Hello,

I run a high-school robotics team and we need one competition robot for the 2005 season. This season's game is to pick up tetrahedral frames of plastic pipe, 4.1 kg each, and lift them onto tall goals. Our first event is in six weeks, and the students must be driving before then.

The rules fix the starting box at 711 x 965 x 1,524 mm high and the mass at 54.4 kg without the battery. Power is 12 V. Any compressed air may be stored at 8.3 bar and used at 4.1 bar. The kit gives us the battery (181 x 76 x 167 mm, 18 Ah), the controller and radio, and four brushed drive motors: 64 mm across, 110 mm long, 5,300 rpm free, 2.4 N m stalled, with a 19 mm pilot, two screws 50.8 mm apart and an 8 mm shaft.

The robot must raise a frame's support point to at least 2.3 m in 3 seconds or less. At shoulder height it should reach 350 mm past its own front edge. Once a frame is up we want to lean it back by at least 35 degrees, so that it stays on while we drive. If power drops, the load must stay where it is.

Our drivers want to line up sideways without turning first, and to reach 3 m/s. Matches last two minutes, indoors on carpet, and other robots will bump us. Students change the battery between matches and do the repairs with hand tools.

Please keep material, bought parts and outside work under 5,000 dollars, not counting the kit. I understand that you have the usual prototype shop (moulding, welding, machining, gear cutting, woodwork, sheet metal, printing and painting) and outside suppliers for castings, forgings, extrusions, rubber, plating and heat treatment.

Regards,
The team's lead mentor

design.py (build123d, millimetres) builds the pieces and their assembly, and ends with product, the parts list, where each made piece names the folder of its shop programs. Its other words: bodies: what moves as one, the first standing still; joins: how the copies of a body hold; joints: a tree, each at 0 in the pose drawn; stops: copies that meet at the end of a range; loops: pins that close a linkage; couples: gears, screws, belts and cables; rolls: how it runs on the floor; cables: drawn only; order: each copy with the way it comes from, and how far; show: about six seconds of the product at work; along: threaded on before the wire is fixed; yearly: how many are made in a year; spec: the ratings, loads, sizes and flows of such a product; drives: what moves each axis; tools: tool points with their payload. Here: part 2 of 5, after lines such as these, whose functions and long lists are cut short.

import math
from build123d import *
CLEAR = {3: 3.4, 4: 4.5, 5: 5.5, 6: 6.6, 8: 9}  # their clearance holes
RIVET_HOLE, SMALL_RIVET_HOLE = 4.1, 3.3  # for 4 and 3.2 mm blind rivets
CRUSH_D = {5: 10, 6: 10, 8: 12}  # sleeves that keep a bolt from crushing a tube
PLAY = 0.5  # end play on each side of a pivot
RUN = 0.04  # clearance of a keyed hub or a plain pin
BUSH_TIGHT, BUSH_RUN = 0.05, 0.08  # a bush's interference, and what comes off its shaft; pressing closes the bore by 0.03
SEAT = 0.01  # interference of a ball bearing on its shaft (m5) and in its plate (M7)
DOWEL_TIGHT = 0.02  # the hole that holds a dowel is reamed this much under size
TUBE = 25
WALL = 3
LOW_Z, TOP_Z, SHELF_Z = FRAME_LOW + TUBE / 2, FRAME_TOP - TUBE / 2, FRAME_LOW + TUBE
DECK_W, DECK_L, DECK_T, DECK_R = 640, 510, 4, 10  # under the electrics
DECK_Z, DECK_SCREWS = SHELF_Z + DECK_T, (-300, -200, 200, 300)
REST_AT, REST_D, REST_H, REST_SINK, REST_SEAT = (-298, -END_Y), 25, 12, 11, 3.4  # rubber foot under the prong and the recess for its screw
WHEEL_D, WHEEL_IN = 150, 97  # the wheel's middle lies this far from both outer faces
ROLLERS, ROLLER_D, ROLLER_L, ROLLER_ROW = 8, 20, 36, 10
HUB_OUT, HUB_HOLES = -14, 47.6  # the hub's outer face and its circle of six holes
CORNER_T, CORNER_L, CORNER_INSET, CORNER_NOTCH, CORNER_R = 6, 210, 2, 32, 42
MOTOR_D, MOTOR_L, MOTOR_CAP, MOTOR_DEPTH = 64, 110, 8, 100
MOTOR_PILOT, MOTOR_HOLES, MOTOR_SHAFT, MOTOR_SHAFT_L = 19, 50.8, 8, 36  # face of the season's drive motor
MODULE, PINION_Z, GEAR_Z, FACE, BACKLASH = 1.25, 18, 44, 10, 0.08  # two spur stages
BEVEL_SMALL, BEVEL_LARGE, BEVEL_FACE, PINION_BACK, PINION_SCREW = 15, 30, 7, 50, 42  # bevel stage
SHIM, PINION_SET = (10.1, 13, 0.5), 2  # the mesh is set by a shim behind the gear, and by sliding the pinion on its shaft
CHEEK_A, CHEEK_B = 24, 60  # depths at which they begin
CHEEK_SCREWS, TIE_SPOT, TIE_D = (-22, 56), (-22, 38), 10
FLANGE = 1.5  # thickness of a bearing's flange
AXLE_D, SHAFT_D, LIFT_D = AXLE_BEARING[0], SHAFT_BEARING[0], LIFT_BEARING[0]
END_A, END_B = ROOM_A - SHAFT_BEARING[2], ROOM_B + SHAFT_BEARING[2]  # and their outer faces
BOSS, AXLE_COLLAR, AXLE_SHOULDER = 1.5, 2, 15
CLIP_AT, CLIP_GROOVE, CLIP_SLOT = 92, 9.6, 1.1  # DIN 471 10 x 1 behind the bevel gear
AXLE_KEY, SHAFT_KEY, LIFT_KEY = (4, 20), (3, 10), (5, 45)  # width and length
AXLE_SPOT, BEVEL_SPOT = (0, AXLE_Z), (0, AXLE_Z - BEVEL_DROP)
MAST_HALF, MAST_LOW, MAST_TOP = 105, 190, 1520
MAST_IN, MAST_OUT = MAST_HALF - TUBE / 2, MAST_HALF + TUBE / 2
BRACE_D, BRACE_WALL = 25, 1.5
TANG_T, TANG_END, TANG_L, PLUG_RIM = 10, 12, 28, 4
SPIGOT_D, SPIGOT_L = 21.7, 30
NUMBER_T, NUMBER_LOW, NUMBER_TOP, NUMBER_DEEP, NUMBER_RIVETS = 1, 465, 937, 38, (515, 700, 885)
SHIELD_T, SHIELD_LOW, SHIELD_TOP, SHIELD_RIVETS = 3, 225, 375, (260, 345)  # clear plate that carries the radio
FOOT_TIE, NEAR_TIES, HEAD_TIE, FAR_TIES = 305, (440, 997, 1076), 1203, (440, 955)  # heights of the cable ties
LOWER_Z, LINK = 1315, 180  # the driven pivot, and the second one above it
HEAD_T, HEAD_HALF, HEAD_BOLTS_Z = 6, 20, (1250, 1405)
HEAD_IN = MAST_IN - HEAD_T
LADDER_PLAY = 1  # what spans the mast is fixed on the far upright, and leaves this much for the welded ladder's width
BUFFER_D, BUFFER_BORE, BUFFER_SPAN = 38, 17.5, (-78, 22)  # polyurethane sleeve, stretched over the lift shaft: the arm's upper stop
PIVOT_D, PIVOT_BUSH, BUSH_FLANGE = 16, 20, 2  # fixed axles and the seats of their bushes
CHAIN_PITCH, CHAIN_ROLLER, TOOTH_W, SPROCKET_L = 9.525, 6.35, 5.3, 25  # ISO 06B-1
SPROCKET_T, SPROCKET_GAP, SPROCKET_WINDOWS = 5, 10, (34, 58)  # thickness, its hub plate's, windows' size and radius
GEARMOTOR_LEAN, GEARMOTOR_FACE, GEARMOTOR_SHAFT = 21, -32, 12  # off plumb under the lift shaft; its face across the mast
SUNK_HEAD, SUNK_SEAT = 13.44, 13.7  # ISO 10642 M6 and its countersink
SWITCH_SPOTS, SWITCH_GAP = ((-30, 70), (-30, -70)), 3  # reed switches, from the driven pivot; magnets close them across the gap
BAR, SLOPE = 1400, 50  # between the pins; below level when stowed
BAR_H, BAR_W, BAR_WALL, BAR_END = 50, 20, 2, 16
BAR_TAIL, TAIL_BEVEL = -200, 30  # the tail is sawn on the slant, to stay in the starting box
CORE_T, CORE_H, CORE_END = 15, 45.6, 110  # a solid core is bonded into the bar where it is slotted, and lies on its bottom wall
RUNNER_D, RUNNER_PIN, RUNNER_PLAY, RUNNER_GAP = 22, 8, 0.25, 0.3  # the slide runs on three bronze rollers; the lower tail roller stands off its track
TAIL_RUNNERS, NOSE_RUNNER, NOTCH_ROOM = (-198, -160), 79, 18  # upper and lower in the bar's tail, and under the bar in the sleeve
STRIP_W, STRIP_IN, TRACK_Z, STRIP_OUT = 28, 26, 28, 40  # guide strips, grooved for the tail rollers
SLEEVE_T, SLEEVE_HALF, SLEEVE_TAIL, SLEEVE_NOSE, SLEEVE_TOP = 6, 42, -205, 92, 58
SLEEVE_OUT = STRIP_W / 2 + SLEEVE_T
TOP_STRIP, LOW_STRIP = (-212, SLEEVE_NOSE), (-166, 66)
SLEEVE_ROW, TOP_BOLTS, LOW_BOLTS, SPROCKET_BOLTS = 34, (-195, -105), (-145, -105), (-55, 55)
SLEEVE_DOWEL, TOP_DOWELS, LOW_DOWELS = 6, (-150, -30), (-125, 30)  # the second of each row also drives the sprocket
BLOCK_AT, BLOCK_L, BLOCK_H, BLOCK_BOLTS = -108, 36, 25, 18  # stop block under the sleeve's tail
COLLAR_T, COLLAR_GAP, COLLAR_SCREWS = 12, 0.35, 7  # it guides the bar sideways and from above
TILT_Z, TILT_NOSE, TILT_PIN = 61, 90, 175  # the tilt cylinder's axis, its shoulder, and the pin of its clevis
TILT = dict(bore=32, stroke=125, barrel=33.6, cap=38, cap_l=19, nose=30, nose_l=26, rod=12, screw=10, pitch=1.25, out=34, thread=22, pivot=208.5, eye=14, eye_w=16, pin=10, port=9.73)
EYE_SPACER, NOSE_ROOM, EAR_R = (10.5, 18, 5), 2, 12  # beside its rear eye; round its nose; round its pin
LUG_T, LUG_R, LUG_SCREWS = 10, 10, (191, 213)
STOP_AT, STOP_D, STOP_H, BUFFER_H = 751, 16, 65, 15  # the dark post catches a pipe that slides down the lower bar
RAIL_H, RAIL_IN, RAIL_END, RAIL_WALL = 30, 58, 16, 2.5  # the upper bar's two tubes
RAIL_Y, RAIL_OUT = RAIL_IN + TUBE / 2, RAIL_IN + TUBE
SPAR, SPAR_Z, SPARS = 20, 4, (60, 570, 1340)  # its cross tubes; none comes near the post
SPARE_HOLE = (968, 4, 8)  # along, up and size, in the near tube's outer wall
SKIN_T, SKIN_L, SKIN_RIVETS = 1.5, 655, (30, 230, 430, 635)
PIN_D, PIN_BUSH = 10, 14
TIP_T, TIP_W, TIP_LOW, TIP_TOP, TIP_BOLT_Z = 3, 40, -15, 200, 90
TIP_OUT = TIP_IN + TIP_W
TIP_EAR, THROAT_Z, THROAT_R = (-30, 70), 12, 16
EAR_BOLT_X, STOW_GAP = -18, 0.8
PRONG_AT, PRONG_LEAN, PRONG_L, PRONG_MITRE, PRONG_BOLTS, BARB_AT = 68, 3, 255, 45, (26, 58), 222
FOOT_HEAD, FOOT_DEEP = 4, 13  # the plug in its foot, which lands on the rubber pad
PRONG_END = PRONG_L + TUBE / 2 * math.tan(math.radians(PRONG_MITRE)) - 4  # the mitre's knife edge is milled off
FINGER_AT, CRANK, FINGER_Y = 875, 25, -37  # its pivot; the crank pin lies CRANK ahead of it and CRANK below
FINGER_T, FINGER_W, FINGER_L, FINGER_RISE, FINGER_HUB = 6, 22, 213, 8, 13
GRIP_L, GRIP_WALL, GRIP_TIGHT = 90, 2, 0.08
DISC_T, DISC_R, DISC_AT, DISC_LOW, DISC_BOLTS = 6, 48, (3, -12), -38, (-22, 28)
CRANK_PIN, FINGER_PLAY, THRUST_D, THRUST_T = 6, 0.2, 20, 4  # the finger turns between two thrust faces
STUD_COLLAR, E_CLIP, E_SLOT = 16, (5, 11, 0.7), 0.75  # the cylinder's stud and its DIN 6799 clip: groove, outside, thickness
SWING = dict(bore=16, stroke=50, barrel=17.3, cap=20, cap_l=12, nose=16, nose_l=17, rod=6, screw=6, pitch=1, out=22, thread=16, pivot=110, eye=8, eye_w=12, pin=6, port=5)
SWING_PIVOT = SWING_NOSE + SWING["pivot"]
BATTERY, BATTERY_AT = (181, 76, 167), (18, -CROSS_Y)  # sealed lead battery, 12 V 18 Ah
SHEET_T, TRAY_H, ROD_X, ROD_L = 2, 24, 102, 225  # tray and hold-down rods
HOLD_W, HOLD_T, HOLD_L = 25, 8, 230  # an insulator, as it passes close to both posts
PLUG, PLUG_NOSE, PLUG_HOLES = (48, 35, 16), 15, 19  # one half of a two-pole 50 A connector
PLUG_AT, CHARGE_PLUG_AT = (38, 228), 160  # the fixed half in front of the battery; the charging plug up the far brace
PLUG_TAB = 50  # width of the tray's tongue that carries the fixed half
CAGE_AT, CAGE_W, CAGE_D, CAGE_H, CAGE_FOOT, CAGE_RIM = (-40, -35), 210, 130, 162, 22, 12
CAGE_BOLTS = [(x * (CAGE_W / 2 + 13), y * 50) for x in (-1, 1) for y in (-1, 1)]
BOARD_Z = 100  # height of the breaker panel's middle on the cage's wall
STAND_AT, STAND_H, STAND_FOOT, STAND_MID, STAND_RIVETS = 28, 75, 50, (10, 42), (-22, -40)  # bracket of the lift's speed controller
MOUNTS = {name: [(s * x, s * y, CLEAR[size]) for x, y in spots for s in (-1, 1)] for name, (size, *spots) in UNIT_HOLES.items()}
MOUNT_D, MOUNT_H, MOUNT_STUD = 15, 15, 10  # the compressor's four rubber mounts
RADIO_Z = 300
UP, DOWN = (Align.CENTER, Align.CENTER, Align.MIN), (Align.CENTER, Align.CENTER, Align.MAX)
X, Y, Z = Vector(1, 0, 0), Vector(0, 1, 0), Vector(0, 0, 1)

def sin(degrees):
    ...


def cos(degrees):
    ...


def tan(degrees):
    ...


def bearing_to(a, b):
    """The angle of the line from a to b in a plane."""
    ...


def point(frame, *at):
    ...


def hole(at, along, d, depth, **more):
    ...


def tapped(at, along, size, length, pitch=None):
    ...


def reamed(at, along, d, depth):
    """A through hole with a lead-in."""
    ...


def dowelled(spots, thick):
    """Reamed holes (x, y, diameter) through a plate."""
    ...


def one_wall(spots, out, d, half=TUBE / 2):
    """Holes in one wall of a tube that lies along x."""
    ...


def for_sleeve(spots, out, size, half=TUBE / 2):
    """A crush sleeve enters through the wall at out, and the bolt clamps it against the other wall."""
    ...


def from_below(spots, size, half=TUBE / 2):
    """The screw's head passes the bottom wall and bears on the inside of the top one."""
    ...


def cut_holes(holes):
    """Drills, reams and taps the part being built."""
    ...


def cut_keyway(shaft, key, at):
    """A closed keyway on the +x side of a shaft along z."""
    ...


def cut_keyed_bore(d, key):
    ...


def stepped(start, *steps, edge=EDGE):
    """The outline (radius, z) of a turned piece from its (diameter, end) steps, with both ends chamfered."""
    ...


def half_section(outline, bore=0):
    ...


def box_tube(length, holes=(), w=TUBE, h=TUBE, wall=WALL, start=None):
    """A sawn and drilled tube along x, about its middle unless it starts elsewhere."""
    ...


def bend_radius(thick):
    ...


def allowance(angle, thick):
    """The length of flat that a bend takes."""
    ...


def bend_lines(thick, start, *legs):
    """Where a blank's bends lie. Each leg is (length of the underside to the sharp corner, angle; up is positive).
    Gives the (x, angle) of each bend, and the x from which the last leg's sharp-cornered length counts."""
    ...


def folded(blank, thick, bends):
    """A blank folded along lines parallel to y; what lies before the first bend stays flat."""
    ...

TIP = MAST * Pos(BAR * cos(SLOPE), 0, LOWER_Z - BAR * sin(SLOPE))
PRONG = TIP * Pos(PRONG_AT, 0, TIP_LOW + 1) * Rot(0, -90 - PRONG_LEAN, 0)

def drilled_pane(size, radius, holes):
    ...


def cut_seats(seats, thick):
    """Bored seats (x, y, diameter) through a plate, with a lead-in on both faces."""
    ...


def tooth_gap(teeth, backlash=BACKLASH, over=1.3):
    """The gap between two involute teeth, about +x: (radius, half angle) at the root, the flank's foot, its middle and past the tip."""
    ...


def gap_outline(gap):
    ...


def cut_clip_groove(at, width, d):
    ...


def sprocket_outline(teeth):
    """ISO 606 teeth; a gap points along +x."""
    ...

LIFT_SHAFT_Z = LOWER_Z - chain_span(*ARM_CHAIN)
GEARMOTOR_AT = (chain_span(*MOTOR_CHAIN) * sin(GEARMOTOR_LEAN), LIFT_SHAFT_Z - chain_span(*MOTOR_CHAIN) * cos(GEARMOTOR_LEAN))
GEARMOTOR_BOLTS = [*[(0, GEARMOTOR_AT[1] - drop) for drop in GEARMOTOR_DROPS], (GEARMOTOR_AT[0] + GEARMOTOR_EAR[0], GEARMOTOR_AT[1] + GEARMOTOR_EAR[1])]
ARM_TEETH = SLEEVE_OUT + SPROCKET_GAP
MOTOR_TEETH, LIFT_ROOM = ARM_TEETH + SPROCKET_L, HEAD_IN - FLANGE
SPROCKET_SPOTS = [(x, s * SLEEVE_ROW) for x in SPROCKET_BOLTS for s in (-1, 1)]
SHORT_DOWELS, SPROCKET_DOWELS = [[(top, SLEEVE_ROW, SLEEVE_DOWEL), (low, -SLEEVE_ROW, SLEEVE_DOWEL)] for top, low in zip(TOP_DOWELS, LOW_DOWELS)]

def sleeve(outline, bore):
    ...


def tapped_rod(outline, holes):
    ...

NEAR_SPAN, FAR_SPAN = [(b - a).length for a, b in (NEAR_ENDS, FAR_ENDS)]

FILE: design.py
PLUG_SEAT = TANG_L + PLUG_RIM
PLUG_BOLT = PLUG_SEAT + SPIGOT_L / 2
PLUG_OUTLINE = stepped(-TANG_END, (BRACE_D, PLUG_SEAT), (SPIGOT_D, PLUG_SEAT + SPIGOT_L), edge=1)
PLUG_BORES = [hole((TANG_T / 2, 0, 0), -X, CLEAR[6], TANG_T + 1), hole((SPIGOT_D / 2, 0, PLUG_BOLT), -X, CLEAR[5], SPIGOT_D + 1)]
NEAR_BRACE_HOLES, FAR_BRACE_HOLES = [[hole((BRACE_D / 2, 0, z), -X, CLEAR[5], BRACE_D + 1) for z in (PLUG_BOLT, span - PLUG_BOLT)] for span in (NEAR_SPAN, FAR_SPAN)]
FAR_BRACE_HOLES += [hole((-BRACE_D / 2, 0, CHARGE_PLUG_AT + s * PLUG_HOLES / 2), X, SMALL_RIVET_HOLE, WALL) for s in (-1, 1)]


def brace(span, holes):
    with BuildPart() as tube:
        with BuildSketch(Plane.XY.offset(PLUG_SEAT)):
            Circle(BRACE_D / 2)
            Circle(BRACE_D / 2 - BRACE_WALL, mode=Mode.SUBTRACT)
        extrude(amount=span - 2 * PLUG_SEAT)
        cut_holes(holes)
    return tube.part


def make_near_brace():
    return brace(NEAR_SPAN, NEAR_BRACE_HOLES)


def make_far_brace():
    return brace(FAR_SPAN, FAR_BRACE_HOLES)


def make_brace_plug():
    with BuildPart() as plug:
        revolve(half_section(PLUG_OUTLINE), Axis.Z)
        with Locations(*[(s * (TANG_T + BRACE_D) / 2, 0, TANG_L) for s in (-1, 1)]):
            Box(BRACE_D, 2 * BRACE_D, TANG_L + TANG_END, align=DOWN, mode=Mode.SUBTRACT)
        cut_holes(PLUG_BORES)
    return plug.part


# The number panel's blank starts at the back edge of its near flange, and its y runs down.
NUMBER_HALF = MAST_OUT + 1
NUMBER_BENDS, NUMBER_LAST = bend_lines(NUMBER_T, 0, (NUMBER_DEEP, -90), (2 * NUMBER_HALF, -90))


def number_panel_blank():
    width = NUMBER_LAST + NUMBER_DEEP
    with BuildSketch() as blank:
        RectangleRounded(width, NUMBER_TOP - NUMBER_LOW, 3, align=Align.MIN)
        with Locations(*[(width / 2 + s * MAST_HALF, NUMBER_TOP - z) for s in (-1, 1) for z in NUMBER_RIVETS]):
            Circle(RIVET_HOLE / 2, mode=Mode.SUBTRACT)
    return blank.sketch


def make_number_panel():
    return folded(number_panel_blank(), NUMBER_T, NUMBER_BENDS)


SHIELD_Z = (SHIELD_LOW + SHIELD_TOP) / 2
SHIELD = (2 * MAST_OUT, SHIELD_TOP - SHIELD_LOW, SHIELD_T)
SHIELD_HOLES = [(s * MAST_HALF, z - SHIELD_Z, RIVET_HOLE) for s in (-1, 1) for z in SHIELD_RIVETS] + [(-x, RADIO_Z - SHIELD_Z + y, d) for x, y, d in MOUNTS["Radio"]]
SHIELD_HOLES += [(MAST_IN - 0.5, FOOT_TIE - SHIELD_Z, 7)]  # for a cable tie


def make_radio_plate():
    return drilled_pane(SHIELD, DECK_R, SHIELD_HOLES)


STAND_BENDS, STAND_LAST = bend_lines(SHEET_T, -STAND_FOOT, (STAND_FOOT, 90))


def controller_bracket_blank():
    with BuildSketch() as blank:
        with Locations((-STAND_FOOT, 0)):
            RectangleRounded(STAND_FOOT + STAND_LAST + STAND_MID[1], TUBE - 1, 3, align=(Align.MIN, Align.CENTER))
        with Locations((STAND_LAST + STAND_MID[1], -STAND_MID[0])):
            RectangleRounded(2 * (STAND_H - STAND_MID[1]), 2 * TUBE, 3)
            with Locations(*[(y, x) for x, y, _ in MOUNTS["Speed controller"]]):
                Circle(CLEAR[4] / 2, mode=Mode.SUBTRACT)
        with Locations(*[(x, 0) for x in STAND_RIVETS]):
            Circle(RIVET_HOLE / 2, mode=Mode.SUBTRACT)
    return blank.sketch


def make_controller_bracket():
    return folded(controller_bracket_blank(), SHEET_T, STAND_BENDS)


# ---------------------------------------------------------------- lower bar and its sleeve

SLOT_W, SLOT_L = PIVOT_D + 1, PIVOT_D + TILT["stroke"] + 3
TRACK_W = BAR_W - 2 * BAR_WALL
TAIL_SPOTS = [(TAIL_RUNNERS[0], TRACK_Z - RUNNER_D / 2), (TAIL_RUNNERS[1], RUNNER_D / 2 + RUNNER_GAP - TRACK_Z)]
NOSE_SPOT = (NOSE_RUNNER, -(BAR_H + RUNNER_D) / 2)
NOTCHES = [(BAR_TAIL - 2 * TRACK_W, x + NOTCH_ROOM) for x in TAIL_RUNNERS]  # from and to, in the top wall and the bottom wall
TAIL_RUNNER_OUTLINE, NOSE_RUNNER_OUTLINE = [stepped(RUNNER_PLAY - w / 2, (RUNNER_D, w / 2 - RUNNER_PLAY)) for w in (TRACK_W, STRIP_W)]
RUNNER_BORE, TAIL_PIN_L = RUNNER_PIN + 0.05, STRIP_W - 2
BAR_SCREWS = (*LUG_SCREWS, STOP_AT)
LOWER_BAR_HOLES = from_below(BAR_SCREWS, 5, BAR_H / 2) + [reamed((x, -BAR_W / 2, z), Y, d, BAR_W) for x, z, d in ((BAR, 0, PIN_BUSH), *[(*spot, RUNNER_PIN - DOWEL_TIGHT) for spot in TAIL_SPOTS])]
BLOCK_Z = -STRIP_OUT - BLOCK_H
BLOCK_SPOTS = [(BLOCK_AT + s * BLOCK_BOLTS / 2, BLOCK_Z + BLOCK_H / 2) for s in (-1, 1)]
BLOCK_HOLES = [hole((x, -STRIP_W / 2, z), Y, CLEAR[5], STRIP_W + 1) for x, z in BLOCK_SPOTS]
SLEEVE_SPOTS = [(x, SLEEVE_ROW) for x in TOP_BOLTS] + [(x, -SLEEVE_ROW) for x in LOW_BOLTS] + BLOCK_SPOTS
TOP_STOP = SLOPE + math.degrees(math.acos((BUFFER_D / 2 - BLOCK_Z) / (LOWER_Z - LIFT_SHAFT_Z)))  # where the block meets the buffer, at any tilt
TILT_PIVOT = TILT_NOSE - TILT["pivot"]
SLEEVE_SEATS, SLEEVE_DOWELS = [(0, 0, PIVOT_BUSH)], [*SHORT_DOWELS, *SPROCKET_DOWELS, (*NOSE_SPOT, RUNNER_PIN - DOWEL_TIGHT)]
LUG_HOLES = [tapped((x, BAR_H / 2, LUG_T / 2), Y, 5, 12) for x in LUG_SCREWS] + [reamed((TILT_PIN, TILT_Z, LUG_T), -Z, TILT["screw"] + 0.05, LUG_T)]
STOP_OUTLINE = stepped(0, (STOP_D, STOP_H))
STOP_HOLES = [tapped((0, 0, 0), Z, 5, 13), tapped((0, 0, STOP_H), -Z, 4, 12)]


def make_lower_bar():
    start = BAR_TAIL - BAR_H
    with BuildPart() as bar:
        add(box_tube(BAR + BAR_END - start, LOWER_BAR_HOLES, BAR_W, BAR_H, BAR_WALL, start))
        split(bisect_by=Plane((BAR_TAIL, 0, 0), z_dir=(1, 0, tan(TAIL_BEVEL))))
        with BuildSketch(Plane.XZ):  # the shoulder axle passes through this slot
            with Locations((-TILT["stroke"] / 2, 0)):
                SlotOverall(SLOT_L, SLOT_W)
        extrude(amount=BAR_W, both=True, mode=Mode.SUBTRACT)
        for (begin, end), side in zip(NOTCHES, (1, -1)):  # the tail rollers stand out through these
            with BuildSketch(Plane.XY.offset(side * BAR_H / 2)):
                with Locations(((begin + end) / 2, 0)):
                    SlotOverall(end - begin, TRACK_W)
            extrude(amount=-side * BAR_WALL, mode=Mode.SUBTRACT)
    return bar.part


def make_bar_core():
    """Its tail is stepped round the two rollers."""
    low, step = BAR_WALL - BAR_H / 2, TAIL_SPOTS[1][1] + RUNNER_D / 2 + 2
    upper, lower = [x + RUNNER_D / 2 + 2 for x in TAIL_RUNNERS]
    with BuildPart() as core:
        with BuildSketch() as outline:
            Polygon((upper, low + CORE_H), (upper, step), (lower, step), (lower, low), (CORE_END, low), (CORE_END, low + CORE_H), align=None)
            fillet(outline.vertices(), 3)
            with Locations((-TILT["stroke"] / 2, 0)):
                SlotOverall(SLOT_L + 1, SLOT_W + 1, mode=Mode.SUBTRACT)
        extrude(amount=CORE_T)
    return core.part


def make_tail_roller():
    return sleeve(TAIL_RUNNER_OUTLINE, RUNNER_BORE)


def make_nose_roller():
    return sleeve(NOSE_RUNNER_OUTLINE, RUNNER_BORE)


def strip_holes(bolts, dowels, side):
    """The dowels enter on the side of y."""
    return ([hole((x, -STRIP_W / 2, SLEEVE_ROW), Y, CLEAR[5], STRIP_W + 1) for x in bolts + SPROCKET_BOLTS]
            + [reamed((x, side * STRIP_W / 2, SLEEVE_ROW), -Y * side, SLEEVE_DOWEL - DOWEL_TIGHT, STRIP_W) for x in dowels])


TOP_STRIP_HOLES = strip_holes(TOP_BOLTS, TOP_DOWELS, -1) + [tapped((SLEEVE_NOSE, s * COLLAR_SCREWS, SLEEVE_ROW), -X, 4, 15) for s in (-1, 1)]
LOW_STRIP_HOLES = strip_holes(LOW_BOLTS, LOW_DOWELS, 1)


def grooved_strip(span, holes):
    with BuildPart() as strip:
        with BuildSketch(Plane.YZ.offset(span[0])):
            with Locations((0, STRIP_IN)):
                Rectangle(STRIP_W, STRIP_OUT - STRIP_IN, align=(Align.CENTER, Align.MIN))
            Rectangle(TRACK_W, 2 * TRACK_Z, mode=Mode.SUBTRACT)
        extrude(amount=span[1] - span[0])
        cut_holes(holes)
    return strip.part


def make_guide_strip():
    return grooved_strip(TOP_STRIP, TOP_STRIP_HOLES)


def make_short_guide_strip():
    return grooved_strip(LOW_STRIP, LOW_STRIP_HOLES)


def make_stop_block():
    with BuildPart() as block:
        with Locations((BLOCK_AT, 0, BLOCK_Z)):
            Box(BLOCK_L, STRIP_W, BLOCK_H, align=UP)
        cut_holes(BLOCK_HOLES)
    return block.part


def sleeve_plate_outline():
    """Lobes hang down for the stop block and the nose roller, and an ear stands up for the cylinder."""
    back, front, chin, crown = BLOCK_AT - BLOCK_L / 2 - 2, BLOCK_AT + BLOCK_L / 2 + 2, NOSE_SPOT[1] - EAR_R, TILT_Z + EAR_R
    with BuildSketch() as outline:
        Polygon((SLEEVE_TAIL, 0), (back, BLOCK_Z), (front, BLOCK_Z), (front + BLOCK_H, -SLEEVE_HALF), (NOSE_RUNNER - 2 * EAR_R, -SLEEVE_HALF), (NOSE_RUNNER - EAR_R, chin),
                (SLEEVE_NOSE, chin), (SLEEVE_NOSE, SLEEVE_HALF), (TILT_PIVOT + EAR_R, SLEEVE_HALF), (TILT_PIVOT + EAR_R, crown), (TILT_PIVOT - EAR_R, crown), (SLEEVE_TAIL, SLEEVE_TOP), align=None)
        fillet(outline.vertices(), 3)
        with Locations(*SLEEVE_SPOTS, *SPROCKET_SPOTS):
            Circle(CLEAR[5] / 2, mode=Mode.SUBTRACT)
        with Locations((TILT_PIVOT, TILT_Z)):
            Circle(TILT["pin"] / 2 + 0.15, mode=Mode.SUBTRACT)
    return outline.sketch


def make_sleeve_plate():
    with BuildPart() as plate:
        extrude(sleeve_plate_outline(), SLEEVE_T, dir=Z)
        cut_seats(SLEEVE_SEATS, SLEEVE_T)
        cut_holes(dowelled(SLEEVE_DOWELS, SLEEVE_T))
    return plate.part


COLLAR_HOLES = [hole((s * COLLAR_SCREWS, SLEEVE_ROW, COLLAR_T), -Z, CLEAR[4], COLLAR_T + 1) for s in (-1, 1)]


def sleeve_collar_outline():
    with BuildSketch() as outline:
        with Locations((0, -SLEEVE_HALF)):
            Rectangle(2 * SLEEVE_OUT, TILT_Z + SLEEVE_HALF, align=(Align.CENTER, Align.MIN))
        fillet(outline.vertices().group_by(Axis.Y)[0], 3)
        with Locations((0, TILT_Z)):
            Circle(TILT["nose"] / 2 + NOSE_ROOM, mode=Mode.SUBTRACT)
        Rectangle(BAR_W + 2 * COLLAR_GAP, BAR_H + 2 * COLLAR_GAP, mode=Mode.SUBTRACT)
    return outline.sketch


def make_sleeve_collar():
    with BuildPart() as collar:
        extrude(sleeve_collar_outline(), COLLAR_T, dir=Z)
        cut_holes(COLLAR_HOLES)
    return collar.part


def tilt_lug_outline():
    with BuildSketch() as outline:
        Polygon((TILT_PIN - LUG_R, BAR_H / 2), (LUG_SCREWS[1] + 10, BAR_H / 2), (LUG_SCREWS[1] + 10, BAR_H / 2 + 20), (TILT_PIN + LUG_R, TILT_Z + LUG_R), (TILT_PIN - LUG_R, TILT_Z + LUG_R), align=None)
        fillet(outline.vertices().filter_by_position(Axis.Y, BAR_H / 2 + 1, 100), 8)
    return outline.sketch


def make_tilt_lug():
    with BuildPart() as lug:
        extrude(tilt_lug_outline(), LUG_T, dir=Z)
        cut_holes(LUG_HOLES)
    return lug.part


def make_stop_post():
    return tapped_rod(STOP_OUTLINE, STOP_HOLES)


# ---------------------------------------------------------------- upper bar and finger

def upper_rail_holes(side):
    """Each bush goes in from the side on which its flange runs."""
    return [reamed((0, side * TUBE / 2, 0), -Y * side, PIVOT_BUSH, TUBE), reamed((BAR, -side * TUBE / 2, 0), Y * side, PIN_BUSH, TUBE)] + one_wall(SKIN_RIVETS, Z, RIVET_HOLE, RAIL_H / 2)


NEAR_RAIL_HOLES = upper_rail_holes(1) + [hole((SPARE_HOLE[0], TUBE / 2, SPARE_HOLE[1]), -Y, SPARE_HOLE[2], WALL + 1)]
FAR_RAIL_HOLES = upper_rail_holes(-1) + for_sleeve([FINGER_AT + x for x in DISC_BOLTS], -Y, 5) + [reamed((SWING_PIVOT, TUBE / 2, 0), -Y, PIN_D, TUBE)]
FINGER_HOLES = [reamed((0, 0, FINGER_T), -Z, PIN_D, FINGER_T), reamed((CRANK, -CRANK, FINGER_T), -Z, CRANK_PIN, FINGER_T)]
DISC_HOLES = [(0, 0, CLEAR[6])] + [(x, -CRANK, CLEAR[5]) for x in DISC_BOLTS]
DISC_FACE, JOURNAL_L = DISC_T - RAIL_IN, FINGER_T + 2 * FINGER_PLAY
FINGER_SPACER_L = FINGER_Y - JOURNAL_L / 2 - DISC_FACE
FINGER_SPACER_OUTLINE = stepped(0, (THRUST_D, FINGER_SPACER_L), edge=0.3)
FINGER_PIN_OUTLINE = stepped(0, (PIN_D - BUSH_RUN, JOURNAL_L), (THRUST_D, JOURNAL_L + THRUST_T), edge=0.3)
# Along the stud, z counts inward from the far tube's inner face.
STUD_TAIL, STUD_EYE, STUD_CLIP = -TUBE - PLAY / 2, *[RAIL_IN + FINGER_Y + s * (SWING["eye_w"] / 2 + PLAY) for s in (-1, 1)]
STUD_OUTLINE = stepped(STUD_TAIL, (PIN_D - RUN, 0), (STUD_COLLAR, STUD_EYE), (SWING["pin"] - RUN, STUD_CLIP + 3), edge=0.3)
STUD_HOLES = [tapped((0, 0, STUD_TAIL), Z, 6, 12)]


def make_near_arm_rail():
    return box_tube(BAR + 2 * RAIL_END, NEAR_RAIL_HOLES, TUBE, RAIL_H, RAIL_WALL, -RAIL_END)


def make_far_arm_rail():
    return box_tube(BAR + 2 * RAIL_END, FAR_RAIL_HOLES, TUBE, RAIL_H, RAIL_WALL, -RAIL_END)


def make_arm_spar():
    return box_tube(2 * RAIL_IN, (), SPAR, SPAR, BAR_WALL)


def make_arm_skin():
    return drilled_pane((SKIN_L, 2 * RAIL_OUT, SKIN_T), 3, [(x - SKIN_L / 2, s * RAIL_Y, RIVET_HOLE) for x in SKIN_RIVETS for s in (-1, 1)])


def finger_outline():
    with BuildSketch() as outline:
        with Locations((0, FINGER_RISE)):
            RectangleRounded(FINGER_L, FINGER_W, 2, align=(Align.MAX, Align.CENTER))
        Circle(FINGER_HUB)
        SlotCenterPoint((CRANK / 2, -CRANK / 2), (CRANK, -CRANK), FINGER_HUB + 1)
    return outline.sketch


def make_finger():
    with BuildPart() as finger:
        extrude(finger_outline(), FINGER_T, dir=Z)
        cut_holes(FINGER_HOLES)
    return finger.part


def make_finger_pin():
    return sleeve(FINGER_PIN_OUTLINE, CLEAR[6])


def make_finger_spacer():
    return sleeve(FINGER_SPACER_OUTLINE, CLEAR[6])


def make_swing_stud():
    with BuildPart() as stud:
        revolve(half_section(STUD_OUTLINE), Axis.Z)
        cut_clip_groove(STUD_CLIP, E_SLOT, E_CLIP[0])
        cut_holes(STUD_HOLES)
    return stud.part


def make_finger_plate():
    with BuildPart() as plate:
        with BuildSketch():
            with Locations(DISC_AT):
                Circle(DISC_R)
            split(bisect_by=Plane((0, DISC_LOW, 0), z_dir=Y))
            for x, y, d in DISC_HOLES:
                with Locations((x, y)):
                    Circle(d / 2, mode=Mode.SUBTRACT)
        extrude(amount=DISC_T)
    return plate.part


# ---------------------------------------------------------------- tip

def on_prong(along, ahead=0):
    """A spot of the prong in the tip's upright plane."""
    spot = point(TIP.inverse() * PRONG, along, 0, -ahead)
    return spot.X, spot.Z


TIP_TUBE_HOLES = for_sleeve([TIP_BOLT_Z], Y, 5, TIP_W / 2) + [reamed((x, TIP_W / 2, 0), -Y, PIN_D, TIP_W) for x in (0, LINK)]
PRONG_HOLES = for_sleeve(PRONG_BOLTS, Y, 5) + for_sleeve([BARB_AT], Z, 5)
LOWER_PIN_HALF, UPPER_PIN_HALF = TIP_OUT + PLAY / 2, RAIL_OUT + PLAY
LOWER_PIN_OUTLINE, UPPER_PIN_OUTLINE = [stepped(-half, (PIN_D - BUSH_RUN, half), edge=0.3) for half in (LOWER_PIN_HALF, UPPER_PIN_HALF)]
LOWER_PIN_HOLES, UPPER_PIN_HOLES = [[tapped((0, 0, s * half), -Z * s, 6, 12) for s in (-1, 1)] for half in (LOWER_PIN_HALF, UPPER_PIN_HALF)]
TIP_SPACER_OUTLINE = stepped(0, (TIE_D, TUBE), edge=0.3)
EAR_BOLT = (EAR_BOLT_X, ((BAR_H + TIE_D) / 2 + STOW_GAP - EAR_BOLT_X * sin(SLOPE)) / cos(SLOPE))


def make_tip_tube():
    return box_tube(TIP_TOP - TIP_LOW, TIP_TUBE_HOLES, TIP_W, TUBE, BAR_WALL, TIP_LOW)


def make_tip_plate():
    half, top = TUBE / 2, PRONG_BOLTS[1] + 14
    with BuildPart() as plate:
        with BuildSketch() as outline:
            Polygon((-half, TIP_LOW), (on_prong(0, half)[0], TIP_LOW), on_prong(top, half), on_prong(top, -half), (on_prong(THROAT_Z - TIP_LOW, -half)[0], THROAT_Z),
                    (half, THROAT_Z), (half, TIP_TOP), (-half, TIP_TOP), (-half, TIP_EAR[1] + 50), TIP_EAR, (-half, TIP_EAR[1] - 12), align=None)
            fillet([v for v in outline.vertices() if abs(v.Y - THROAT_Z) > 1], 2)
            fillet([v for v in outline.vertices() if abs(v.Y - THROAT_Z) < 1], THROAT_R)
            with Locations((0, 0), (0, LINK)):
                Circle(PIN_D / 2 + 0.15, mode=Mode.SUBTRACT)
            with Locations((0, TIP_BOLT_Z), EAR_BOLT, *[on_prong(x) for x in PRONG_BOLTS]):
                Circle(CLEAR[5] / 2, mode=Mode.SUBTRACT)
        extrude(amount=TIP_T)
    return plate.part


def make_prong():
    with BuildPart() as prong:
        add(box_tube(PRONG_END - FOOT_HEAD, PRONG_HOLES, wall=BAR_WALL, start=FOOT_HEAD))
        split(bisect_by=Plane((PRONG_L, 0, 0), z_dir=(-1, 0, tan(PRONG_MITRE))))
    return prong.part


def make_tip_spacer():
    return sleeve(TIP_SPACER_OUTLINE, CLEAR[5])


def make_lower_tip_pin():
    return tapped_rod(LOWER_PIN_OUTLINE, LOWER_PIN_HOLES)


def make_upper_tip_pin():
    return tapped_rod(UPPER_PIN_OUTLINE, UPPER_PIN_HOLES)


# ---------------------------------------------------------------- bushes and crush sleeves

def bush(bore, seat, length, flange=BUSH_FLANGE):
    """Outline and bore; z = 0 under the flange."""
    return stepped(-length, (seat + BUSH_TIGHT, 0), (seat + 4, flange), edge=0.3), bore


def crush_sleeve(size, length):
    """Outline and bore; z = 0 is flush with the tube."""
    return stepped(-length, (CRUSH_D[size], 0), edge=0.3), CLEAR[size]


SHORT_PIVOT_BUSH, LONG_PIVOT_BUSH = bush(PIVOT_D, PIVOT_BUSH, SLEEVE_T), bush(PIVOT_D, PIVOT_BUSH, TUBE, HEAD_IN - RAIL_OUT - LADDER_PLAY)
SPROCKET_BUSH = bush(PIVOT_D, PIVOT_BUSH, SPROCKET_T + SPROCKET_GAP + SLEEVE_T)  # it also centres the sprocket on the sleeve
SHORT_PIN_BUSH, LONG_PIN_BUSH = bush(PIN_D, PIN_BUSH, BAR_W / 2 - 2), bush(PIN_D, PIN_BUSH, TUBE)
TUBE_SLEEVE, AXLE_SLEEVE = crush_sleeve(6, TUBE - WALL), crush_sleeve(8, TUBE - WALL)
RAIL_SLEEVE, PRONG_SLEEVE, TIP_SLEEVE = crush_sleeve(5, TUBE - RAIL_WALL), crush_sleeve(5, TUBE - BAR_WALL), crush_sleeve(5, TIP_W - BAR_WALL)


def make_short_pivot_bush():
    return sleeve(*SHORT_PIVOT_BUSH)


def make_sprocket_bush():
    return sleeve(*SPROCKET_BUSH)


def make_long_pivot_bush():
    return sleeve(*LONG_PIVOT_BUSH)


def make_short_pin_bush():
    return sleeve(*SHORT_PIN_BUSH)


def make_long_pin_bush():
    return sleeve(*LONG_PIN_BUSH)


def make_tube_sleeve():
    return sleeve(*TUBE_SLEEVE)


def make_axle_sleeve():
    return sleeve(*AXLE_SLEEVE)


def make_rail_sleeve():
    return sleeve(*RAIL_SLEEVE)


def make_prong_sleeve():
    return sleeve(*PRONG_SLEEVE)


def make_tip_sleeve():
    return sleeve(*TIP_SLEEVE)


# ---------------------------------------------------------------- battery tray and cage

# The tray's blank starts at the top edge of its front wall, the cage's at the edge of its left foot.
TRAY_W = BATTERY[1] + 2 * SHEET_T + 2 * bend_radius(SHEET_T)
TRAY_BENDS, TRAY_LAST = bend_lines(SHEET_T, 0, (TRAY_H, 90), (TRAY_W, 90))
CAGE_BENDS, CAGE_LAST = bend_lines(SHEET_T, 0, (CAGE_FOOT + SHEET_T, 90), (CAGE_H - SHEET_T, -90), (CAGE_W - 2 * SHEET_T, -90), (CAGE_H - SHEET_T, 90))
HOLD_HOLES = [hole((s * ROD_X, 0, HOLD_T / 2), -Z, CLEAR[6], HOLD_T + 1) for s in (-1, 1)]


def battery_tray_blank():
    width, plug_x, plug_y = TRAY_LAST + TRAY_H, DECK_Z + TRAY_H - PLUG_AT[1], BATTERY_AT[0] - PLUG_AT[0]
    with BuildSketch() as blank:
        Rectangle(width, HOLD_L, align=(Align.MIN, Align.CENTER))
        with Locations((0, plug_y)):
            Rectangle(PLUG[1] / 2 - plug_x, PLUG_TAB, align=(Align.MAX, Align.CENTER))
        fillet(blank.vertices(), 3)
        with Locations((plug_x, plug_y)), GridLocations(PLUG_HOLES, 0, 2, 1):
            Circle(CLEAR[3] / 2, mode=Mode.SUBTRACT)
        with Locations((width / 2, ROD_X), (width / 2, -ROD_X)):
            Circle(CLEAR[6] / 2, mode=Mode.SUBTRACT)
    return blank.sketch


def make_battery_tray():
    return folded(battery_tray_blank(), SHEET_T, TRAY_BENDS)


def make_battery_bar():
    with BuildPart() as bar:
        Box(HOLD_L, HOLD_W, HOLD_T)
        cut_holes(HOLD_HOLES)
    return bar.part


def cage_blank():
    width, (first, second, third, fourth) = CAGE_LAST + CAGE_FOOT + SHEET_T, [x for x, _ in CAGE_BENDS]
    inset = CAGE_W / 2 + CAGE_FOOT - CAGE_BOLTS[-1][0]
    board = fourth - allowance(90, SHEET_T) / 2 - (BOARD_Z - SHEET_T - bend_radius(SHEET_T))
    with BuildSketch() as blank:
        RectangleRounded(width, CAGE_D, 3, align=(Align.MIN, Align.CENTER))
        with Locations(((first + second) / 2, 0)):
            RectangleRounded(second - first - 2 * CAGE_RIM - 6, CAGE_D - 2 * CAGE_RIM, 6, mode=Mode.SUBTRACT)
        with Locations((width / 2, 0)), GridLocations((third - second - CAGE_RIM) / 2, 0, 2, 1):
            RectangleRounded((third - second - 3 * CAGE_RIM) / 2, CAGE_D - 2 * CAGE_RIM, 6, mode=Mode.SUBTRACT)
        with Locations(*[(x, y) for x in (inset, width - inset) for _, y in CAGE_BOLTS[:2]], *[(board - y, x) for x, y, _ in MOUNTS["Breaker panel"]]):
            Circle(CLEAR[4] / 2, mode=Mode.SUBTRACT)
    return blank.sketch


def make_cage():
    return folded(cage_blank(), SHEET_T, CAGE_BENDS)


# ---------------------------------------------------------------- standard parts

CAP_HEAD = {3: (5.5, 2.5), 4: (7, 3), 5: (8.5, 4), 6: (10, 5)}  # ISO 4762: head and key
BUTTON_HEAD = {3: (5.7, 1.65, 2), 4: (7.6, 2.2, 2.5), 5: (9.5, 2.75, 3), 6: (10.5, 3.3, 4), 8: (14, 4.4, 5)}  # ISO 7380: head, its height and key
SHOULDER_HEAD = {6: (5, 9.5, 10, 4.5), 8: (6, 11, 13, 5.5), 10: (8, 13, 16, 7)}  # ISO 7379: thread, its length, head, its height
NUT = {3: (5.5, 2.4, 4), 4: (7, 3.2, 5), 5: (8, 4.7, 6.2), 6: (10, 5.2, 7), 8: (13, 6.8, 9.2)}  # across flats, height, height with the insert
THIN_NUT = {6: (10, 3.2), 8: (13, 4), 10: (16, 5)}
WASHER_T, RIVET_HEAD = 1.6, {3.2: (6.5, 1.3), 4: (8.4, 1.7)}
SMALL_WASHER, WIDE_WASHER = (4.3, 9, 0.8), (8.4, 24, 2)  # ISO 7089 M4 and ISO 7093 M8
PLUG_GRIP = PLUG[2] + BRACE_WALL + 0.2  # the rivet's bulb lies in the tube's curve
SET_COLLAR, MAGNET = (28, 12), (6, 3)


def add_shank(d, length):
    Cylinder(d / 2, length - d / 8, align=DOWN)
    with Locations((0, 0, -length)):
        Cone(3 * d / 8, d / 2, d / 8, align=UP)


def cut_socket(key, top, depth):
    with BuildSketch(Plane.XY.offset(top)) as hexagon:
        RegularPolygon(key / 2, 6, major_radius=False)
    extrude(hexagon.sketch, -depth, mode=Mode.SUBTRACT)


def add_dome(d, height):
    with BuildSketch(Plane.XZ) as section:
        with BuildLine():
            Polyline((d / 5, height), (0, height), (0, 0), (d / 2, 0), (d / 2, 0.15 * height))
            RadiusArc((d / 2, 0.15 * height), (d / 5, height), -0.6 * d)
        make_face()
    revolve(section.sketch, Axis.Z)


def add_hexagon(flats, height):
    with BuildSketch() as hexagon:
        RegularPolygon(flats / 2, 6, major_radius=False)
    extrude(hexagon.sketch, height)


def make_cap_screw(d, length):
    with BuildPart() as screw:
        Cylinder(CAP_HEAD[d][0] / 2, d, align=UP)
        chamfer(screw.edges().sort_by(Axis.Z)[-1], d / 10)
        add_shank(d, length)
        cut_socket(CAP_HEAD[d][1], d, 0.55 * d)
    return screw.part


def make_button_screw(d, length):
    head, height, key = BUTTON_HEAD[d]
    with BuildPart() as screw:
        add_dome(head, height)
        add_shank(d, length)
        cut_socket(key, height, 0.6 * height)
    return screw.part

def make_countersunk_screw(d, length):
    """z = 0 on top of the head."""
    with BuildPart() as screw:
        Cone(d / 2, SUNK_HEAD / 2, (SUNK_HEAD - d) / 2, align=DOWN)
        add_shank(d, length)
        cut_socket(BUTTON_HEAD[d][2], 0, 0.4 * d)
    return screw.part


def make_dowel(d, length):
    """Ground to m6; z = 0 on the end that is struck."""
    return sleeve(stepped(-length, (d + SEAT, 0), edge=d / 20), 0)


def make_set_screw(d, length):
    with BuildPart() as screw:
        add_shank(d, length)
        cut_socket(d / 2, 0, 0.4 * d)
    return screw.part


def make_shoulder_screw(d, length):
    """z = 0 under the head."""
    thread, thread_l, head, height = SHOULDER_HEAD[d]
    with BuildPart() as screw:
        revolve(half_section(stepped(-length - thread_l, (thread, -length), (d - 0.03, 0), (head, height))), Axis.Z)
        cut_socket(d / 2, height, 0.55 * height)
    return screw.part


def make_threaded_rod():
    with BuildPart() as rod:
        add_shank(6, ROD_L)
    return rod.part


def make_nut(d, flats, height, collar=0):
    with BuildPart() as nut:
        add_hexagon(flats, height)
        revolve(half_section(stepped(0, (1.2 * flats, height), edge=0.1 * flats)), Axis.Z, mode=Mode.INTERSECT)
        if collar:
            with Locations((0, 0, height)):
                Cone(0.47 * flats, 0.4 * flats, collar - height, align=UP)
        Cylinder(d / 2, 4 * d, mode=Mode.SUBTRACT)
    return nut.part


def make_ring(bore, outside, length):
    """A washer, a plain spacer or a disc."""
    with BuildPart() as ring:
        Cylinder(outside / 2, length, align=UP)
        if bore:
            Hole(bore / 2)
    return ring.part


def make_rivet(grip, d=4):
    with BuildPart() as rivet:
        add_dome(*RIVET_HEAD[d])
        revolve(half_section([(0.45 * d, -grip - 5), (0.72 * d, -grip - 1.6), (0.65 * d, -grip), (d / 2, -grip), (d / 2, 0)]), Axis.Z)
        with Locations((0, 0, 0.5)):
            Cylinder(0.3 * d, RIVET_HEAD[d][1], align=UP, mode=Mode.SUBTRACT)
    return rivet.part


def make_key(width, length):
    with BuildPart() as key:
        with BuildSketch():
            SlotOverall(length, width)
        extrude(amount=width)
    return key.part


def make_circlip():
    with BuildPart() as clip:
        with BuildSketch():
            with Locations((0, 0.4)):
                Circle(CLIP_GROOVE / 2 + 1.4)
            with Locations((0, -6)):
                RectangleRounded(8.4, 4, 1)
            Circle(CLIP_GROOVE / 2, mode=Mode.SUBTRACT)
            Rectangle(2.4, SHAFT_D, align=(Align.CENTER, Align.MAX), mode=Mode.SUBTRACT)
            with Locations((-2.7, -6.2), (2.7, -6.2)):
                Circle(0.75, mode=Mode.SUBTRACT)
        extrude(amount=1)
    return clip.part


def make_e_clip():
    """It opens toward +x."""
    groove, outside, thick = E_CLIP
    with BuildPart() as clip:
        add(make_ring(groove, outside, thick))
        Box(outside, 0.82 * groove, 3 * thick, align=(Align.MIN, Align.CENTER, Align.CENTER), mode=Mode.SUBTRACT)
    return clip.part


def make_set_collar():
    with BuildPart() as collar:
        revolve(half_section(stepped(0, SET_COLLAR), PIVOT_D), Axis.Z)
        cut_holes([hole((0, 0, SET_COLLAR[1] / 2), X, 6, SET_COLLAR[0])])
    return collar.part


def make_outer_ring(bore, outside, width):
    """z = 0 on the flange's face."""
    return sleeve(stepped(-width, (outside, -FLANGE), (outside + 2.5, 0), edge=0.2), bore + 0.32 * (outside - bore) + 0.6)


def make_inner_ring(bore, outside, width):
    return sleeve(stepped(-width, (bore + 0.32 * (outside - bore), 0), edge=0.1), bore)


def make_rest_pad():
    with BuildPart() as pad:
        Cone(REST_D / 2, 0.42 * REST_D, REST_H, align=UP)
        fillet(pad.edges().sort_by(Axis.Z)[-1], 1)
        cut_holes([hole((0, 0, REST_H), -Z, REST_SINK, REST_H - REST_SEAT), hole((0, 0, 0), Z, 5.3, REST_H)])
    return pad.part


def make_prong_plug():
    """The tube's end lies on z = 0, and the head above it."""
    bore = TUBE - 2 * BAR_WALL
    with BuildPart() as plug:
        Box(TUBE, TUBE, FOOT_HEAD, align=UP)
        fillet(plug.edges().filter_by(Axis.Z), 3)
        chamfer(plug.edges().group_by(Axis.Z)[-1], 1)
        Box(bore - 2.4, bore - 2.4, FOOT_DEEP, align=DOWN)
        with Locations(*[(0, 0, -FOOT_DEEP * k / 4.6) for k in range(1, 5)]):
            Box(bore + GRIP_TIGHT, bore + GRIP_TIGHT, 1, align=UP)  # ribs
        Box(bore - 5.6, bore - 5.6, FOOT_DEEP, align=DOWN, mode=Mode.SUBTRACT)
    return plug.part


def make_rubber_mount():
    with BuildPart() as mount:
        Cylinder(MOUNT_D / 2, MOUNT_H, align=UP)
        add_shank(4, MOUNT_STUD)
        add(mirror(mount.part, Plane.XY.offset(MOUNT_H / 2), mode=Mode.PRIVATE))
    return mount.part


def make_bump_stop():
    with BuildPart() as stop:
        Cylinder(STOP_D / 2 - 0.5, BUFFER_H, align=UP)
        fillet(stop.edges().sort_by(Axis.Z)[-1], 3)
        add_shank(4, 10)
    return stop.part


def make_finger_grip():
    with BuildPart() as grip:
        with Locations((-GRIP_WALL, 0, 0)):
            Box(GRIP_L + GRIP_WALL, FINGER_W + 2 * GRIP_WALL, FINGER_T + 2 * GRIP_WALL, align=(Align.MIN, Align.CENTER, Align.CENTER))
        fillet(grip.edges().group_by(Axis.X)[0] + grip.edges().filter_by(Axis.X), GRIP_WALL)
        Box(2 * GRIP_L, FINGER_W, FINGER_T - GRIP_TIGHT, align=(Align.MIN, Align.CENTER, Align.CENTER), mode=Mode.SUBTRACT)
    return grip.part


STRAP_W, STRAP_T, STRAP_HEAD = 4.8, 1.3, (5.6, 8, 7.9)
HALF, OVER_LINES = TUBE / 2, [(9, 20.7), (-9, 20.7)]
CABLE_TIES = {  # each is drawn shut round a tube along z and the lines that lie on its +y face
    "Mast tie": [(-HALF, HALF), (-HALF, -HALF), (HALF, -HALF), (HALF, HALF), *OVER_LINES],
    "Mast foot tie": [(-HALF, HALF), (-HALF, -HALF), (HALF + SHIELD_T, -HALF), (HALF + SHIELD_T, HALF), *OVER_LINES],
    "Mast head tie": [(-HEAD_HALF, -HALF), (-HEAD_HALF, -HALF - HEAD_T), (HEAD_HALF, -HALF - HEAD_T), (HEAD_HALF, -HALF), (HALF, HALF), *OVER_LINES, (-HALF, HALF)],
    "Wire tie": [(-HALF, HALF), (-HALF, -HALF), (HALF, -HALF), (HALF, HALF), (11.5, 17.1), (-11.5, 17.1)],
    "Arm tie": [(-RAIL_H / 2, HALF), (-RAIL_H / 2, -HALF), (RAIL_H / 2, -HALF), (RAIL_H / 2, HALF), (13, 21.5), (8, 21.5)],
    "Rail tie": [(-HALF, HALF), (-HALF, -HALF), (HALF, -HALF), (HALF, HALF)],
}


def make_cable_tie(corners):
    with BuildSketch() as loop:
        Polygon(*corners, align=None)
    with BuildPart() as tie:
        with BuildSketch():
            offset(loop.sketch, STRAP_T)
            add(loop.sketch, mode=Mode.SUBTRACT)
        extrude(amount=STRAP_W / 2, both=True)
        with Locations((corners[0][0] - STRAP_T / 2, (corners[0][1] + corners[1][1]) / 2, 0)):
            Box(*STRAP_HEAD, align=(Align.MAX, Align.CENTER, Align.CENTER))
    return tie.part


def make_motor_tie():
    with BuildPart() as tie:
        Cylinder(MOTOR_D / 2 + STRAP_T, STRAP_W)
        with Locations((-(MOTOR_D + STRAP_T) / 2, 0, 0)):
            Box(*STRAP_HEAD, align=(Align.MAX, Align.CENTER, Align.CENTER))
        Hole(MOTOR_D / 2)
    return tie.part


# ---------------------------------------------------------------- bought drive parts

BEVEL_FRONT, BEVEL_RIM = MOTOR_DEPTH - CLIP_AT, 14  # from the cones' apex
PINION_HUB, ROLLER_R, ROLLER_PIN, HUB_WEB = 16, (WHEEL_D - ROLLER_D) / 2, 4, 8
ROLLER_SPOTS = [Pos(0, 0, row * ROLLER_ROW) * Rot(0, 0, (k + (row > 0) / 2) * 360 / ROLLERS) * Pos(ROLLER_R, 0, 0) for row in (-1, 1) for k in range(ROLLERS)]
SPROCKET_HUBS, SPROCKET_SCREW = {15: 34, 36: 50, 12: 25}, 17  # by teeth; where the set screw lies
LINK_H, LINK_INNER, LINK_OUTER, LINK_PIN = 8.26, (5.72, 8.53), (8.63, 10.73), (3.28, 13.5)  # ISO 06B-1
WORM_HEAD, WORM_DEEP, WORM_EAR, WORM_CAN, WORM_AXIS, WORM_L = 68, 46, 18, 44, -16, 128  # the gear motor's housing and can
WORM_BOLTS = [(x - GEARMOTOR_AT[0], z - GEARMOTOR_AT[1]) for x, z in GEARMOTOR_BOLTS]
WORM_OUT, WORM_TAIL, WORM_KEY = MOTOR_TEETH + TOOTH_W + GEARMOTOR_FACE, 9, (4, 20)  # its shaft
COUPLING, COUPLING_SCREWS, POT, POT_SHAFT, POT_SHAFT_L = (16, 20), (4, 16), (22, 20), 6, 21
SWITCH_TAIL = 10
SWITCH_L = MAST_IN + SWITCH_TAIL - ARM_TEETH - SPROCKET_T - MAGNET[1] - SWITCH_GAP


def bevel_cone(teeth, mate):
    """A bevel gear's apex lies at the origin. Gives the (radius, z) of the tip and root at the heel, and the scale of the toe."""
    pitch = Vector(teeth, mate) * MODULE / 2
    out = Vector(mate, -teeth).normalized() * MODULE
    return pitch + out, pitch - out * 1.25, 1 - BEVEL_FACE / pitch.length


def cut_bevel_teeth(teeth, mate):
    """A tooth points along +x."""
    cone, toe = bearing_to((0, 0), (mate, teeth)), bevel_cone(teeth, mate)[2]
    back = Plane((0, 0, MODULE / 2 * (mate + teeth * tan(cone))), x_dir=(mate, 0, -teeth), z_dir=(teeth, 0, mate))
    gap = back * gap_outline(tooth_gap(teeth / cos(cone), 3 * BACKLASH)).face()
    cutter = Solid.make_loft([gap.outer_wire().scale(k, about=(0, 0, 0)) for k in (toe - 0.1, 1.1)], ruled=True)
    add([cutter.rotate(Axis.Z, (k + 0.5) * 360 / teeth) for k in range(teeth)], mode=Mode.SUBTRACT)


def make_bevel_gear():
    tip, root, toe = bevel_cone(BEVEL_LARGE, BEVEL_SMALL)
    hub = MOTOR_DEPTH - END_B - SHIM[2]
    with BuildPart() as gear:
        revolve(half_section([(root.X * toe - 1, BEVEL_FRONT), (tip.X * toe, tip.Y * toe), (tip.X, tip.Y), (root.X - 1, BEVEL_RIM), (10, BEVEL_RIM), (10, hub - BOSS), (6.5, hub - BOSS), (6.5, hub)]), Axis.Z)
        cut_bevel_teeth(BEVEL_LARGE, BEVEL_SMALL)
        cut_keyed_bore(SHAFT_D + RUN, SHAFT_KEY[0])
    return gear.part


def make_bevel_pinion():
    tip, root, toe = bevel_cone(BEVEL_SMALL, BEVEL_LARGE)
    shaft_end = SHELF_Z + CORNER_T - MOTOR_SHAFT_L - BEVEL_SPOT[1] - PINION_SET
    with BuildPart() as pinion:
        revolve(half_section([(root.X * toe, root.Y * toe), (tip.X * toe, tip.Y * toe), (tip.X, tip.Y), (PINION_HUB / 2, root.Y), (PINION_HUB / 2, PINION_BACK)]), Axis.Z)
        cut_bevel_teeth(BEVEL_SMALL, BEVEL_LARGE)
        with Locations((0, 0, shaft_end)):
            Cylinder(MOTOR_SHAFT / 2, PINION_BACK, align=UP, mode=Mode.SUBTRACT)
            Box(MOTOR_SHAFT / 2 + 1, 2, PINION_BACK, align=(Align.MIN, Align.CENTER, Align.MIN), mode=Mode.SUBTRACT)
        cut_holes([hole((0, 0, PINION_SCREW), -X, 4, PINION_HUB)])
    return pinion.part


def make_wheel_hub():
    with BuildPart() as hub:
        with Locations((0, 0, -ROLLER_ROW), (0, 0, ROLLER_ROW)):
            Cylinder(ROLLER_R + ROLLER_PIN + 1, HUB_WEB)
        with Locations(*ROLLER_SPOTS):
            Box(ROLLER_D + 2, ROLLER_L + 1, HUB_WEB, mode=Mode.SUBTRACT)
            Cylinder(ROLLER_PIN / 2, ROLLER_L + 3, rotation=(90, 0, 0))
        revolve(half_section(stepped(HUB_OUT, (HUB_HOLES + 12, -HUB_OUT), (28, CHEEK_A - 2), (20, END_A - 1), (15.8, END_A), edge=0.1)), Axis.Z)
        with PolarLocations(HUB_HOLES / 2, 6):
            Cylinder(2.5, 4 * CHEEK_A, mode=Mode.SUBTRACT)
        cut_keyed_bore(AXLE_D + RUN, AXLE_KEY[0])
    return hub.part


def make_wheel_rollers():
    """Barrels whose outlines lie on the wheel's rim."""
    half = ROLLER_L / 2
    end = math.sqrt((WHEEL_D / 2) ** 2 - half**2) - ROLLER_R
    with BuildPart() as roller:
        with BuildSketch():
            with BuildLine():
                Polyline((end, half), (ROLLER_PIN / 2 + 0.03, half), (ROLLER_PIN / 2 + 0.03, -half), (end, -half))
                ThreePointArc((end, -half), (ROLLER_D / 2, 0), (end, half))
            make_face()
        revolve(axis=Axis.Y)
    return Part(Compound([roller.part.solid().moved(spot) for spot in ROLLER_SPOTS]).wrapped)


def make_motor_case():
    """The face lies on z = 0 and the shaft points down."""
    with BuildPart() as case:
        revolve(half_section(stepped(-CORNER_T + 1, (MOTOR_PILOT, 0), (MOTOR_D, MOTOR_L - MOTOR_CAP))), Axis.Z)
        cut_holes([hole((0, 0, -CORNER_T), Z, MOTOR_SHAFT + 0.06, MOTOR_L), *[hole((0, s * MOTOR_HOLES / 2, 0), Z, 5, 9) for s in (-1, 1)]])
    return case.part


def make_motor_cap():
    with BuildPart() as cap:
        revolve(half_section(stepped(-MOTOR_CAP, (MOTOR_D, 0), edge=1)), Axis.Z)
        Cylinder(11, 3, align=UP)
        with GridLocations(0, MOTOR_HOLES, 1, 2):
            Cylinder(3.5, 1.5, align=UP)
        add_terminals("Motor cap")
    return cap.part


def make_motor_shaft():
    with BuildPart() as shaft:
        revolve(half_section(stepped(-MOTOR_SHAFT_L, (MOTOR_SHAFT, MOTOR_L - 2 * MOTOR_CAP))), Axis.Z)
        with Locations((0, 0, 2 - MOTOR_SHAFT_L)):
            Box(MOTOR_SHAFT / 2 + 0.8, 2, 16, align=(Align.MIN, Align.CENTER, Align.MIN))  # its key
    return shaft.part


def make_sprocket(teeth, bore, key):
    with BuildPart() as sprocket:
        extrude(sprocket_outline(teeth), TOOTH_W, dir=Z)
        Cylinder(SPROCKET_HUBS[teeth] / 2, SPROCKET_L, align=UP)
        cut_keyed_bore(bore + RUN, key)
        cut_holes([hole((0, 0, SPROCKET_SCREW), -X, 5, SPROCKET_HUBS[teeth])])
    return sprocket.part


def chain_link(inside, outside, bolt, bolt_l, bore=0):
    with BuildPart() as link:
        with BuildSketch(Plane.XY.offset(inside / 2), Plane.XY.offset(-outside / 2)):
            SlotCenterToCenter(CHAIN_PITCH, LINK_H)
        extrude(amount=(outside - inside) / 2)
        with GridLocations(CHAIN_PITCH, 0, 2, 1):
            Cylinder(bolt / 2, bolt_l)
            if bore:
                Cylinder(bore / 2, 2 * outside, mode=Mode.SUBTRACT)
    return link.part.solid()


def make_chain(pins):
    links = chain_link(*LINK_INNER, CHAIN_ROLLER, LINK_INNER[0], LINK_PIN[0] + 0.3), chain_link(*LINK_OUTER, *LINK_PIN)
    spots = [Location((p + q) / 2, (0, 0, bearing_to(tuple(p), tuple(q)))) for p, q in zip(pins, pins[1:] + pins[:1])]
    return Part(Compound([links[k % 2].moved(spot) for k, spot in enumerate(spots)]).wrapped)


def make_gear_motor_case():
    """The face lies on z = 0, the shaft points along +z and the motor hangs along -y."""
    with BuildPart() as case:
        Cylinder(WORM_HEAD / 2, WORM_DEEP, align=DOWN)
        fillet(case.edges().sort_by(Axis.Z)[0], 6)
        with BuildSketch():
            for x, y in WORM_BOLTS:
                SlotCenterPoint((x / 2, y / 2), (x, y), WORM_EAR)
        extrude(amount=-WORM_EAR)
        with Locations(Plane((WORM_AXIS, 0, -WORM_DEEP / 2), z_dir=-Y)):
            add(sleeve(stepped(0, (WORM_CAN - 8, 44), (WORM_CAN + 1, 52), (WORM_CAN, WORM_L), edge=2), 0))
        cut_holes([hole((0, 0, 0), -Z, GEARMOTOR_SHAFT + 0.06, WORM_DEEP - 6), *[hole((x, y, 0), -Z, 6, WORM_EAR - 1) for x, y in WORM_BOLTS]])
        add_terminals("Gear motor case")
    return case.part


def make_gear_motor_shaft():
    with BuildPart() as shaft:
        revolve(half_section(stepped(7 - WORM_DEEP, (GEARMOTOR_SHAFT, WORM_OUT), (POT_SHAFT, WORM_OUT + WORM_TAIL))), Axis.Z)
        cut_keyway(GEARMOTOR_SHAFT, WORM_KEY, WORM_OUT - SPROCKET_L / 2)
    return shaft.part


def make_coupling():
    with BuildPart() as coupling:
        revolve(half_section(stepped(0, COUPLING), POT_SHAFT), Axis.Z)
        for k in range(4):
            with Locations(Pos(0, 0, COUPLING[1] / 2 + 1.6 * k - 2.4) * Rot(0, 0, 180 * k) * Pos(-4, 0, 0)):
                Box(COUPLING[0], COUPLING[0], 0.5, align=(Align.MIN, Align.CENTER, Align.CENTER), mode=Mode.SUBTRACT)
        cut_holes([hole((0, 0, z), X, 4, COUPLING[0]) for z in COUPLING_SCREWS])
    return coupling.part


def make_potentiometer():
    with BuildPart() as pot:
        revolve(half_section(stepped(-8, (10, 0), POT)), Axis.Z)
        cut_holes([hole((0, 0, -8), Z, POT_SHAFT + 0.06, 20)])
        add_terminals("Potentiometer")
    return pot.part


def make_potentiometer_shaft():
    return sleeve(stepped(-POT_SHAFT_L, (POT_SHAFT, 11)), 0)


def make_reed_switch():
    with BuildPart() as switch:
        add_shank(8, SWITCH_L)
        add_terminals("Reed switch")
    return switch.part


# ---------------------------------------------------------------- air cylinders; the shoulder behind the nose lies on z = 0

ELBOW_BODY, ELBOW_H, ELBOW_REACH = 10.5, 12, 18.5
PORT_PITCH = {5: 0.8, 9.73: 0.907}  # M5 and G1/8
TILT_CLEVIS, SWING_CLEVIS = (TILT["screw"], 20, 40), (SWING["screw"], 24, 36)  # DIN 71752: size, throat, back to pin


def ports(size):
    """Along the axis: the front port and the rear port."""
    return -size["cap_l"] / 2, size["eye"] - size["pivot"] + size["cap_l"] / 2


def make_barrel(size):
    """The ports face +y and the rear pivot runs along y."""
    back, cap = size["eye"] - size["pivot"], size["cap_l"]
    with BuildPart() as barrel:
        revolve(half_section(stepped(back, (size["cap"], back + cap), (size["barrel"], -cap), (size["cap"], 0), (size["nose"], size["nose_l"]), edge=0.8)), Axis.Z)
        with Locations((0, 0, back)):
            Box(2 * size["eye"], size["eye_w"], size["eye"], align=DOWN)
        with Locations(Plane((0, 0, -size["pivot"]), z_dir=Y)):
            Cylinder(size["eye"], size["eye_w"])
            Cylinder(size["pin"] / 2 + 0.02, 2 * size["eye_w"], mode=Mode.SUBTRACT)
        cut_holes([hole((0, 0, back + cap), Z, size["bore"], -back - 2 * cap), hole((0, 0, -cap), Z, size["rod"] + 0.1, cap + size["nose_l"]),
                   *[hole((0, size["cap"] / 2, z), -Y, size["port"], size["cap"] / 4) for z in ports(size)]])
        cut_holes([hole((0, size["cap"] / 4, z), Z * s, size["port"] / 4, cap) for z, s in zip(ports(size), (-1, 1))])  # from each port into the bore
    return barrel.part


def make_piston_rod(size):
    low, high = size["eye"] - size["pivot"] + size["cap_l"], -size["cap_l"] - size["stroke"]
    return sleeve(stepped(low, (size["bore"] - 0.1, high), (size["rod"], size["out"]), (size["screw"], size["out"] + size["thread"])), 0)
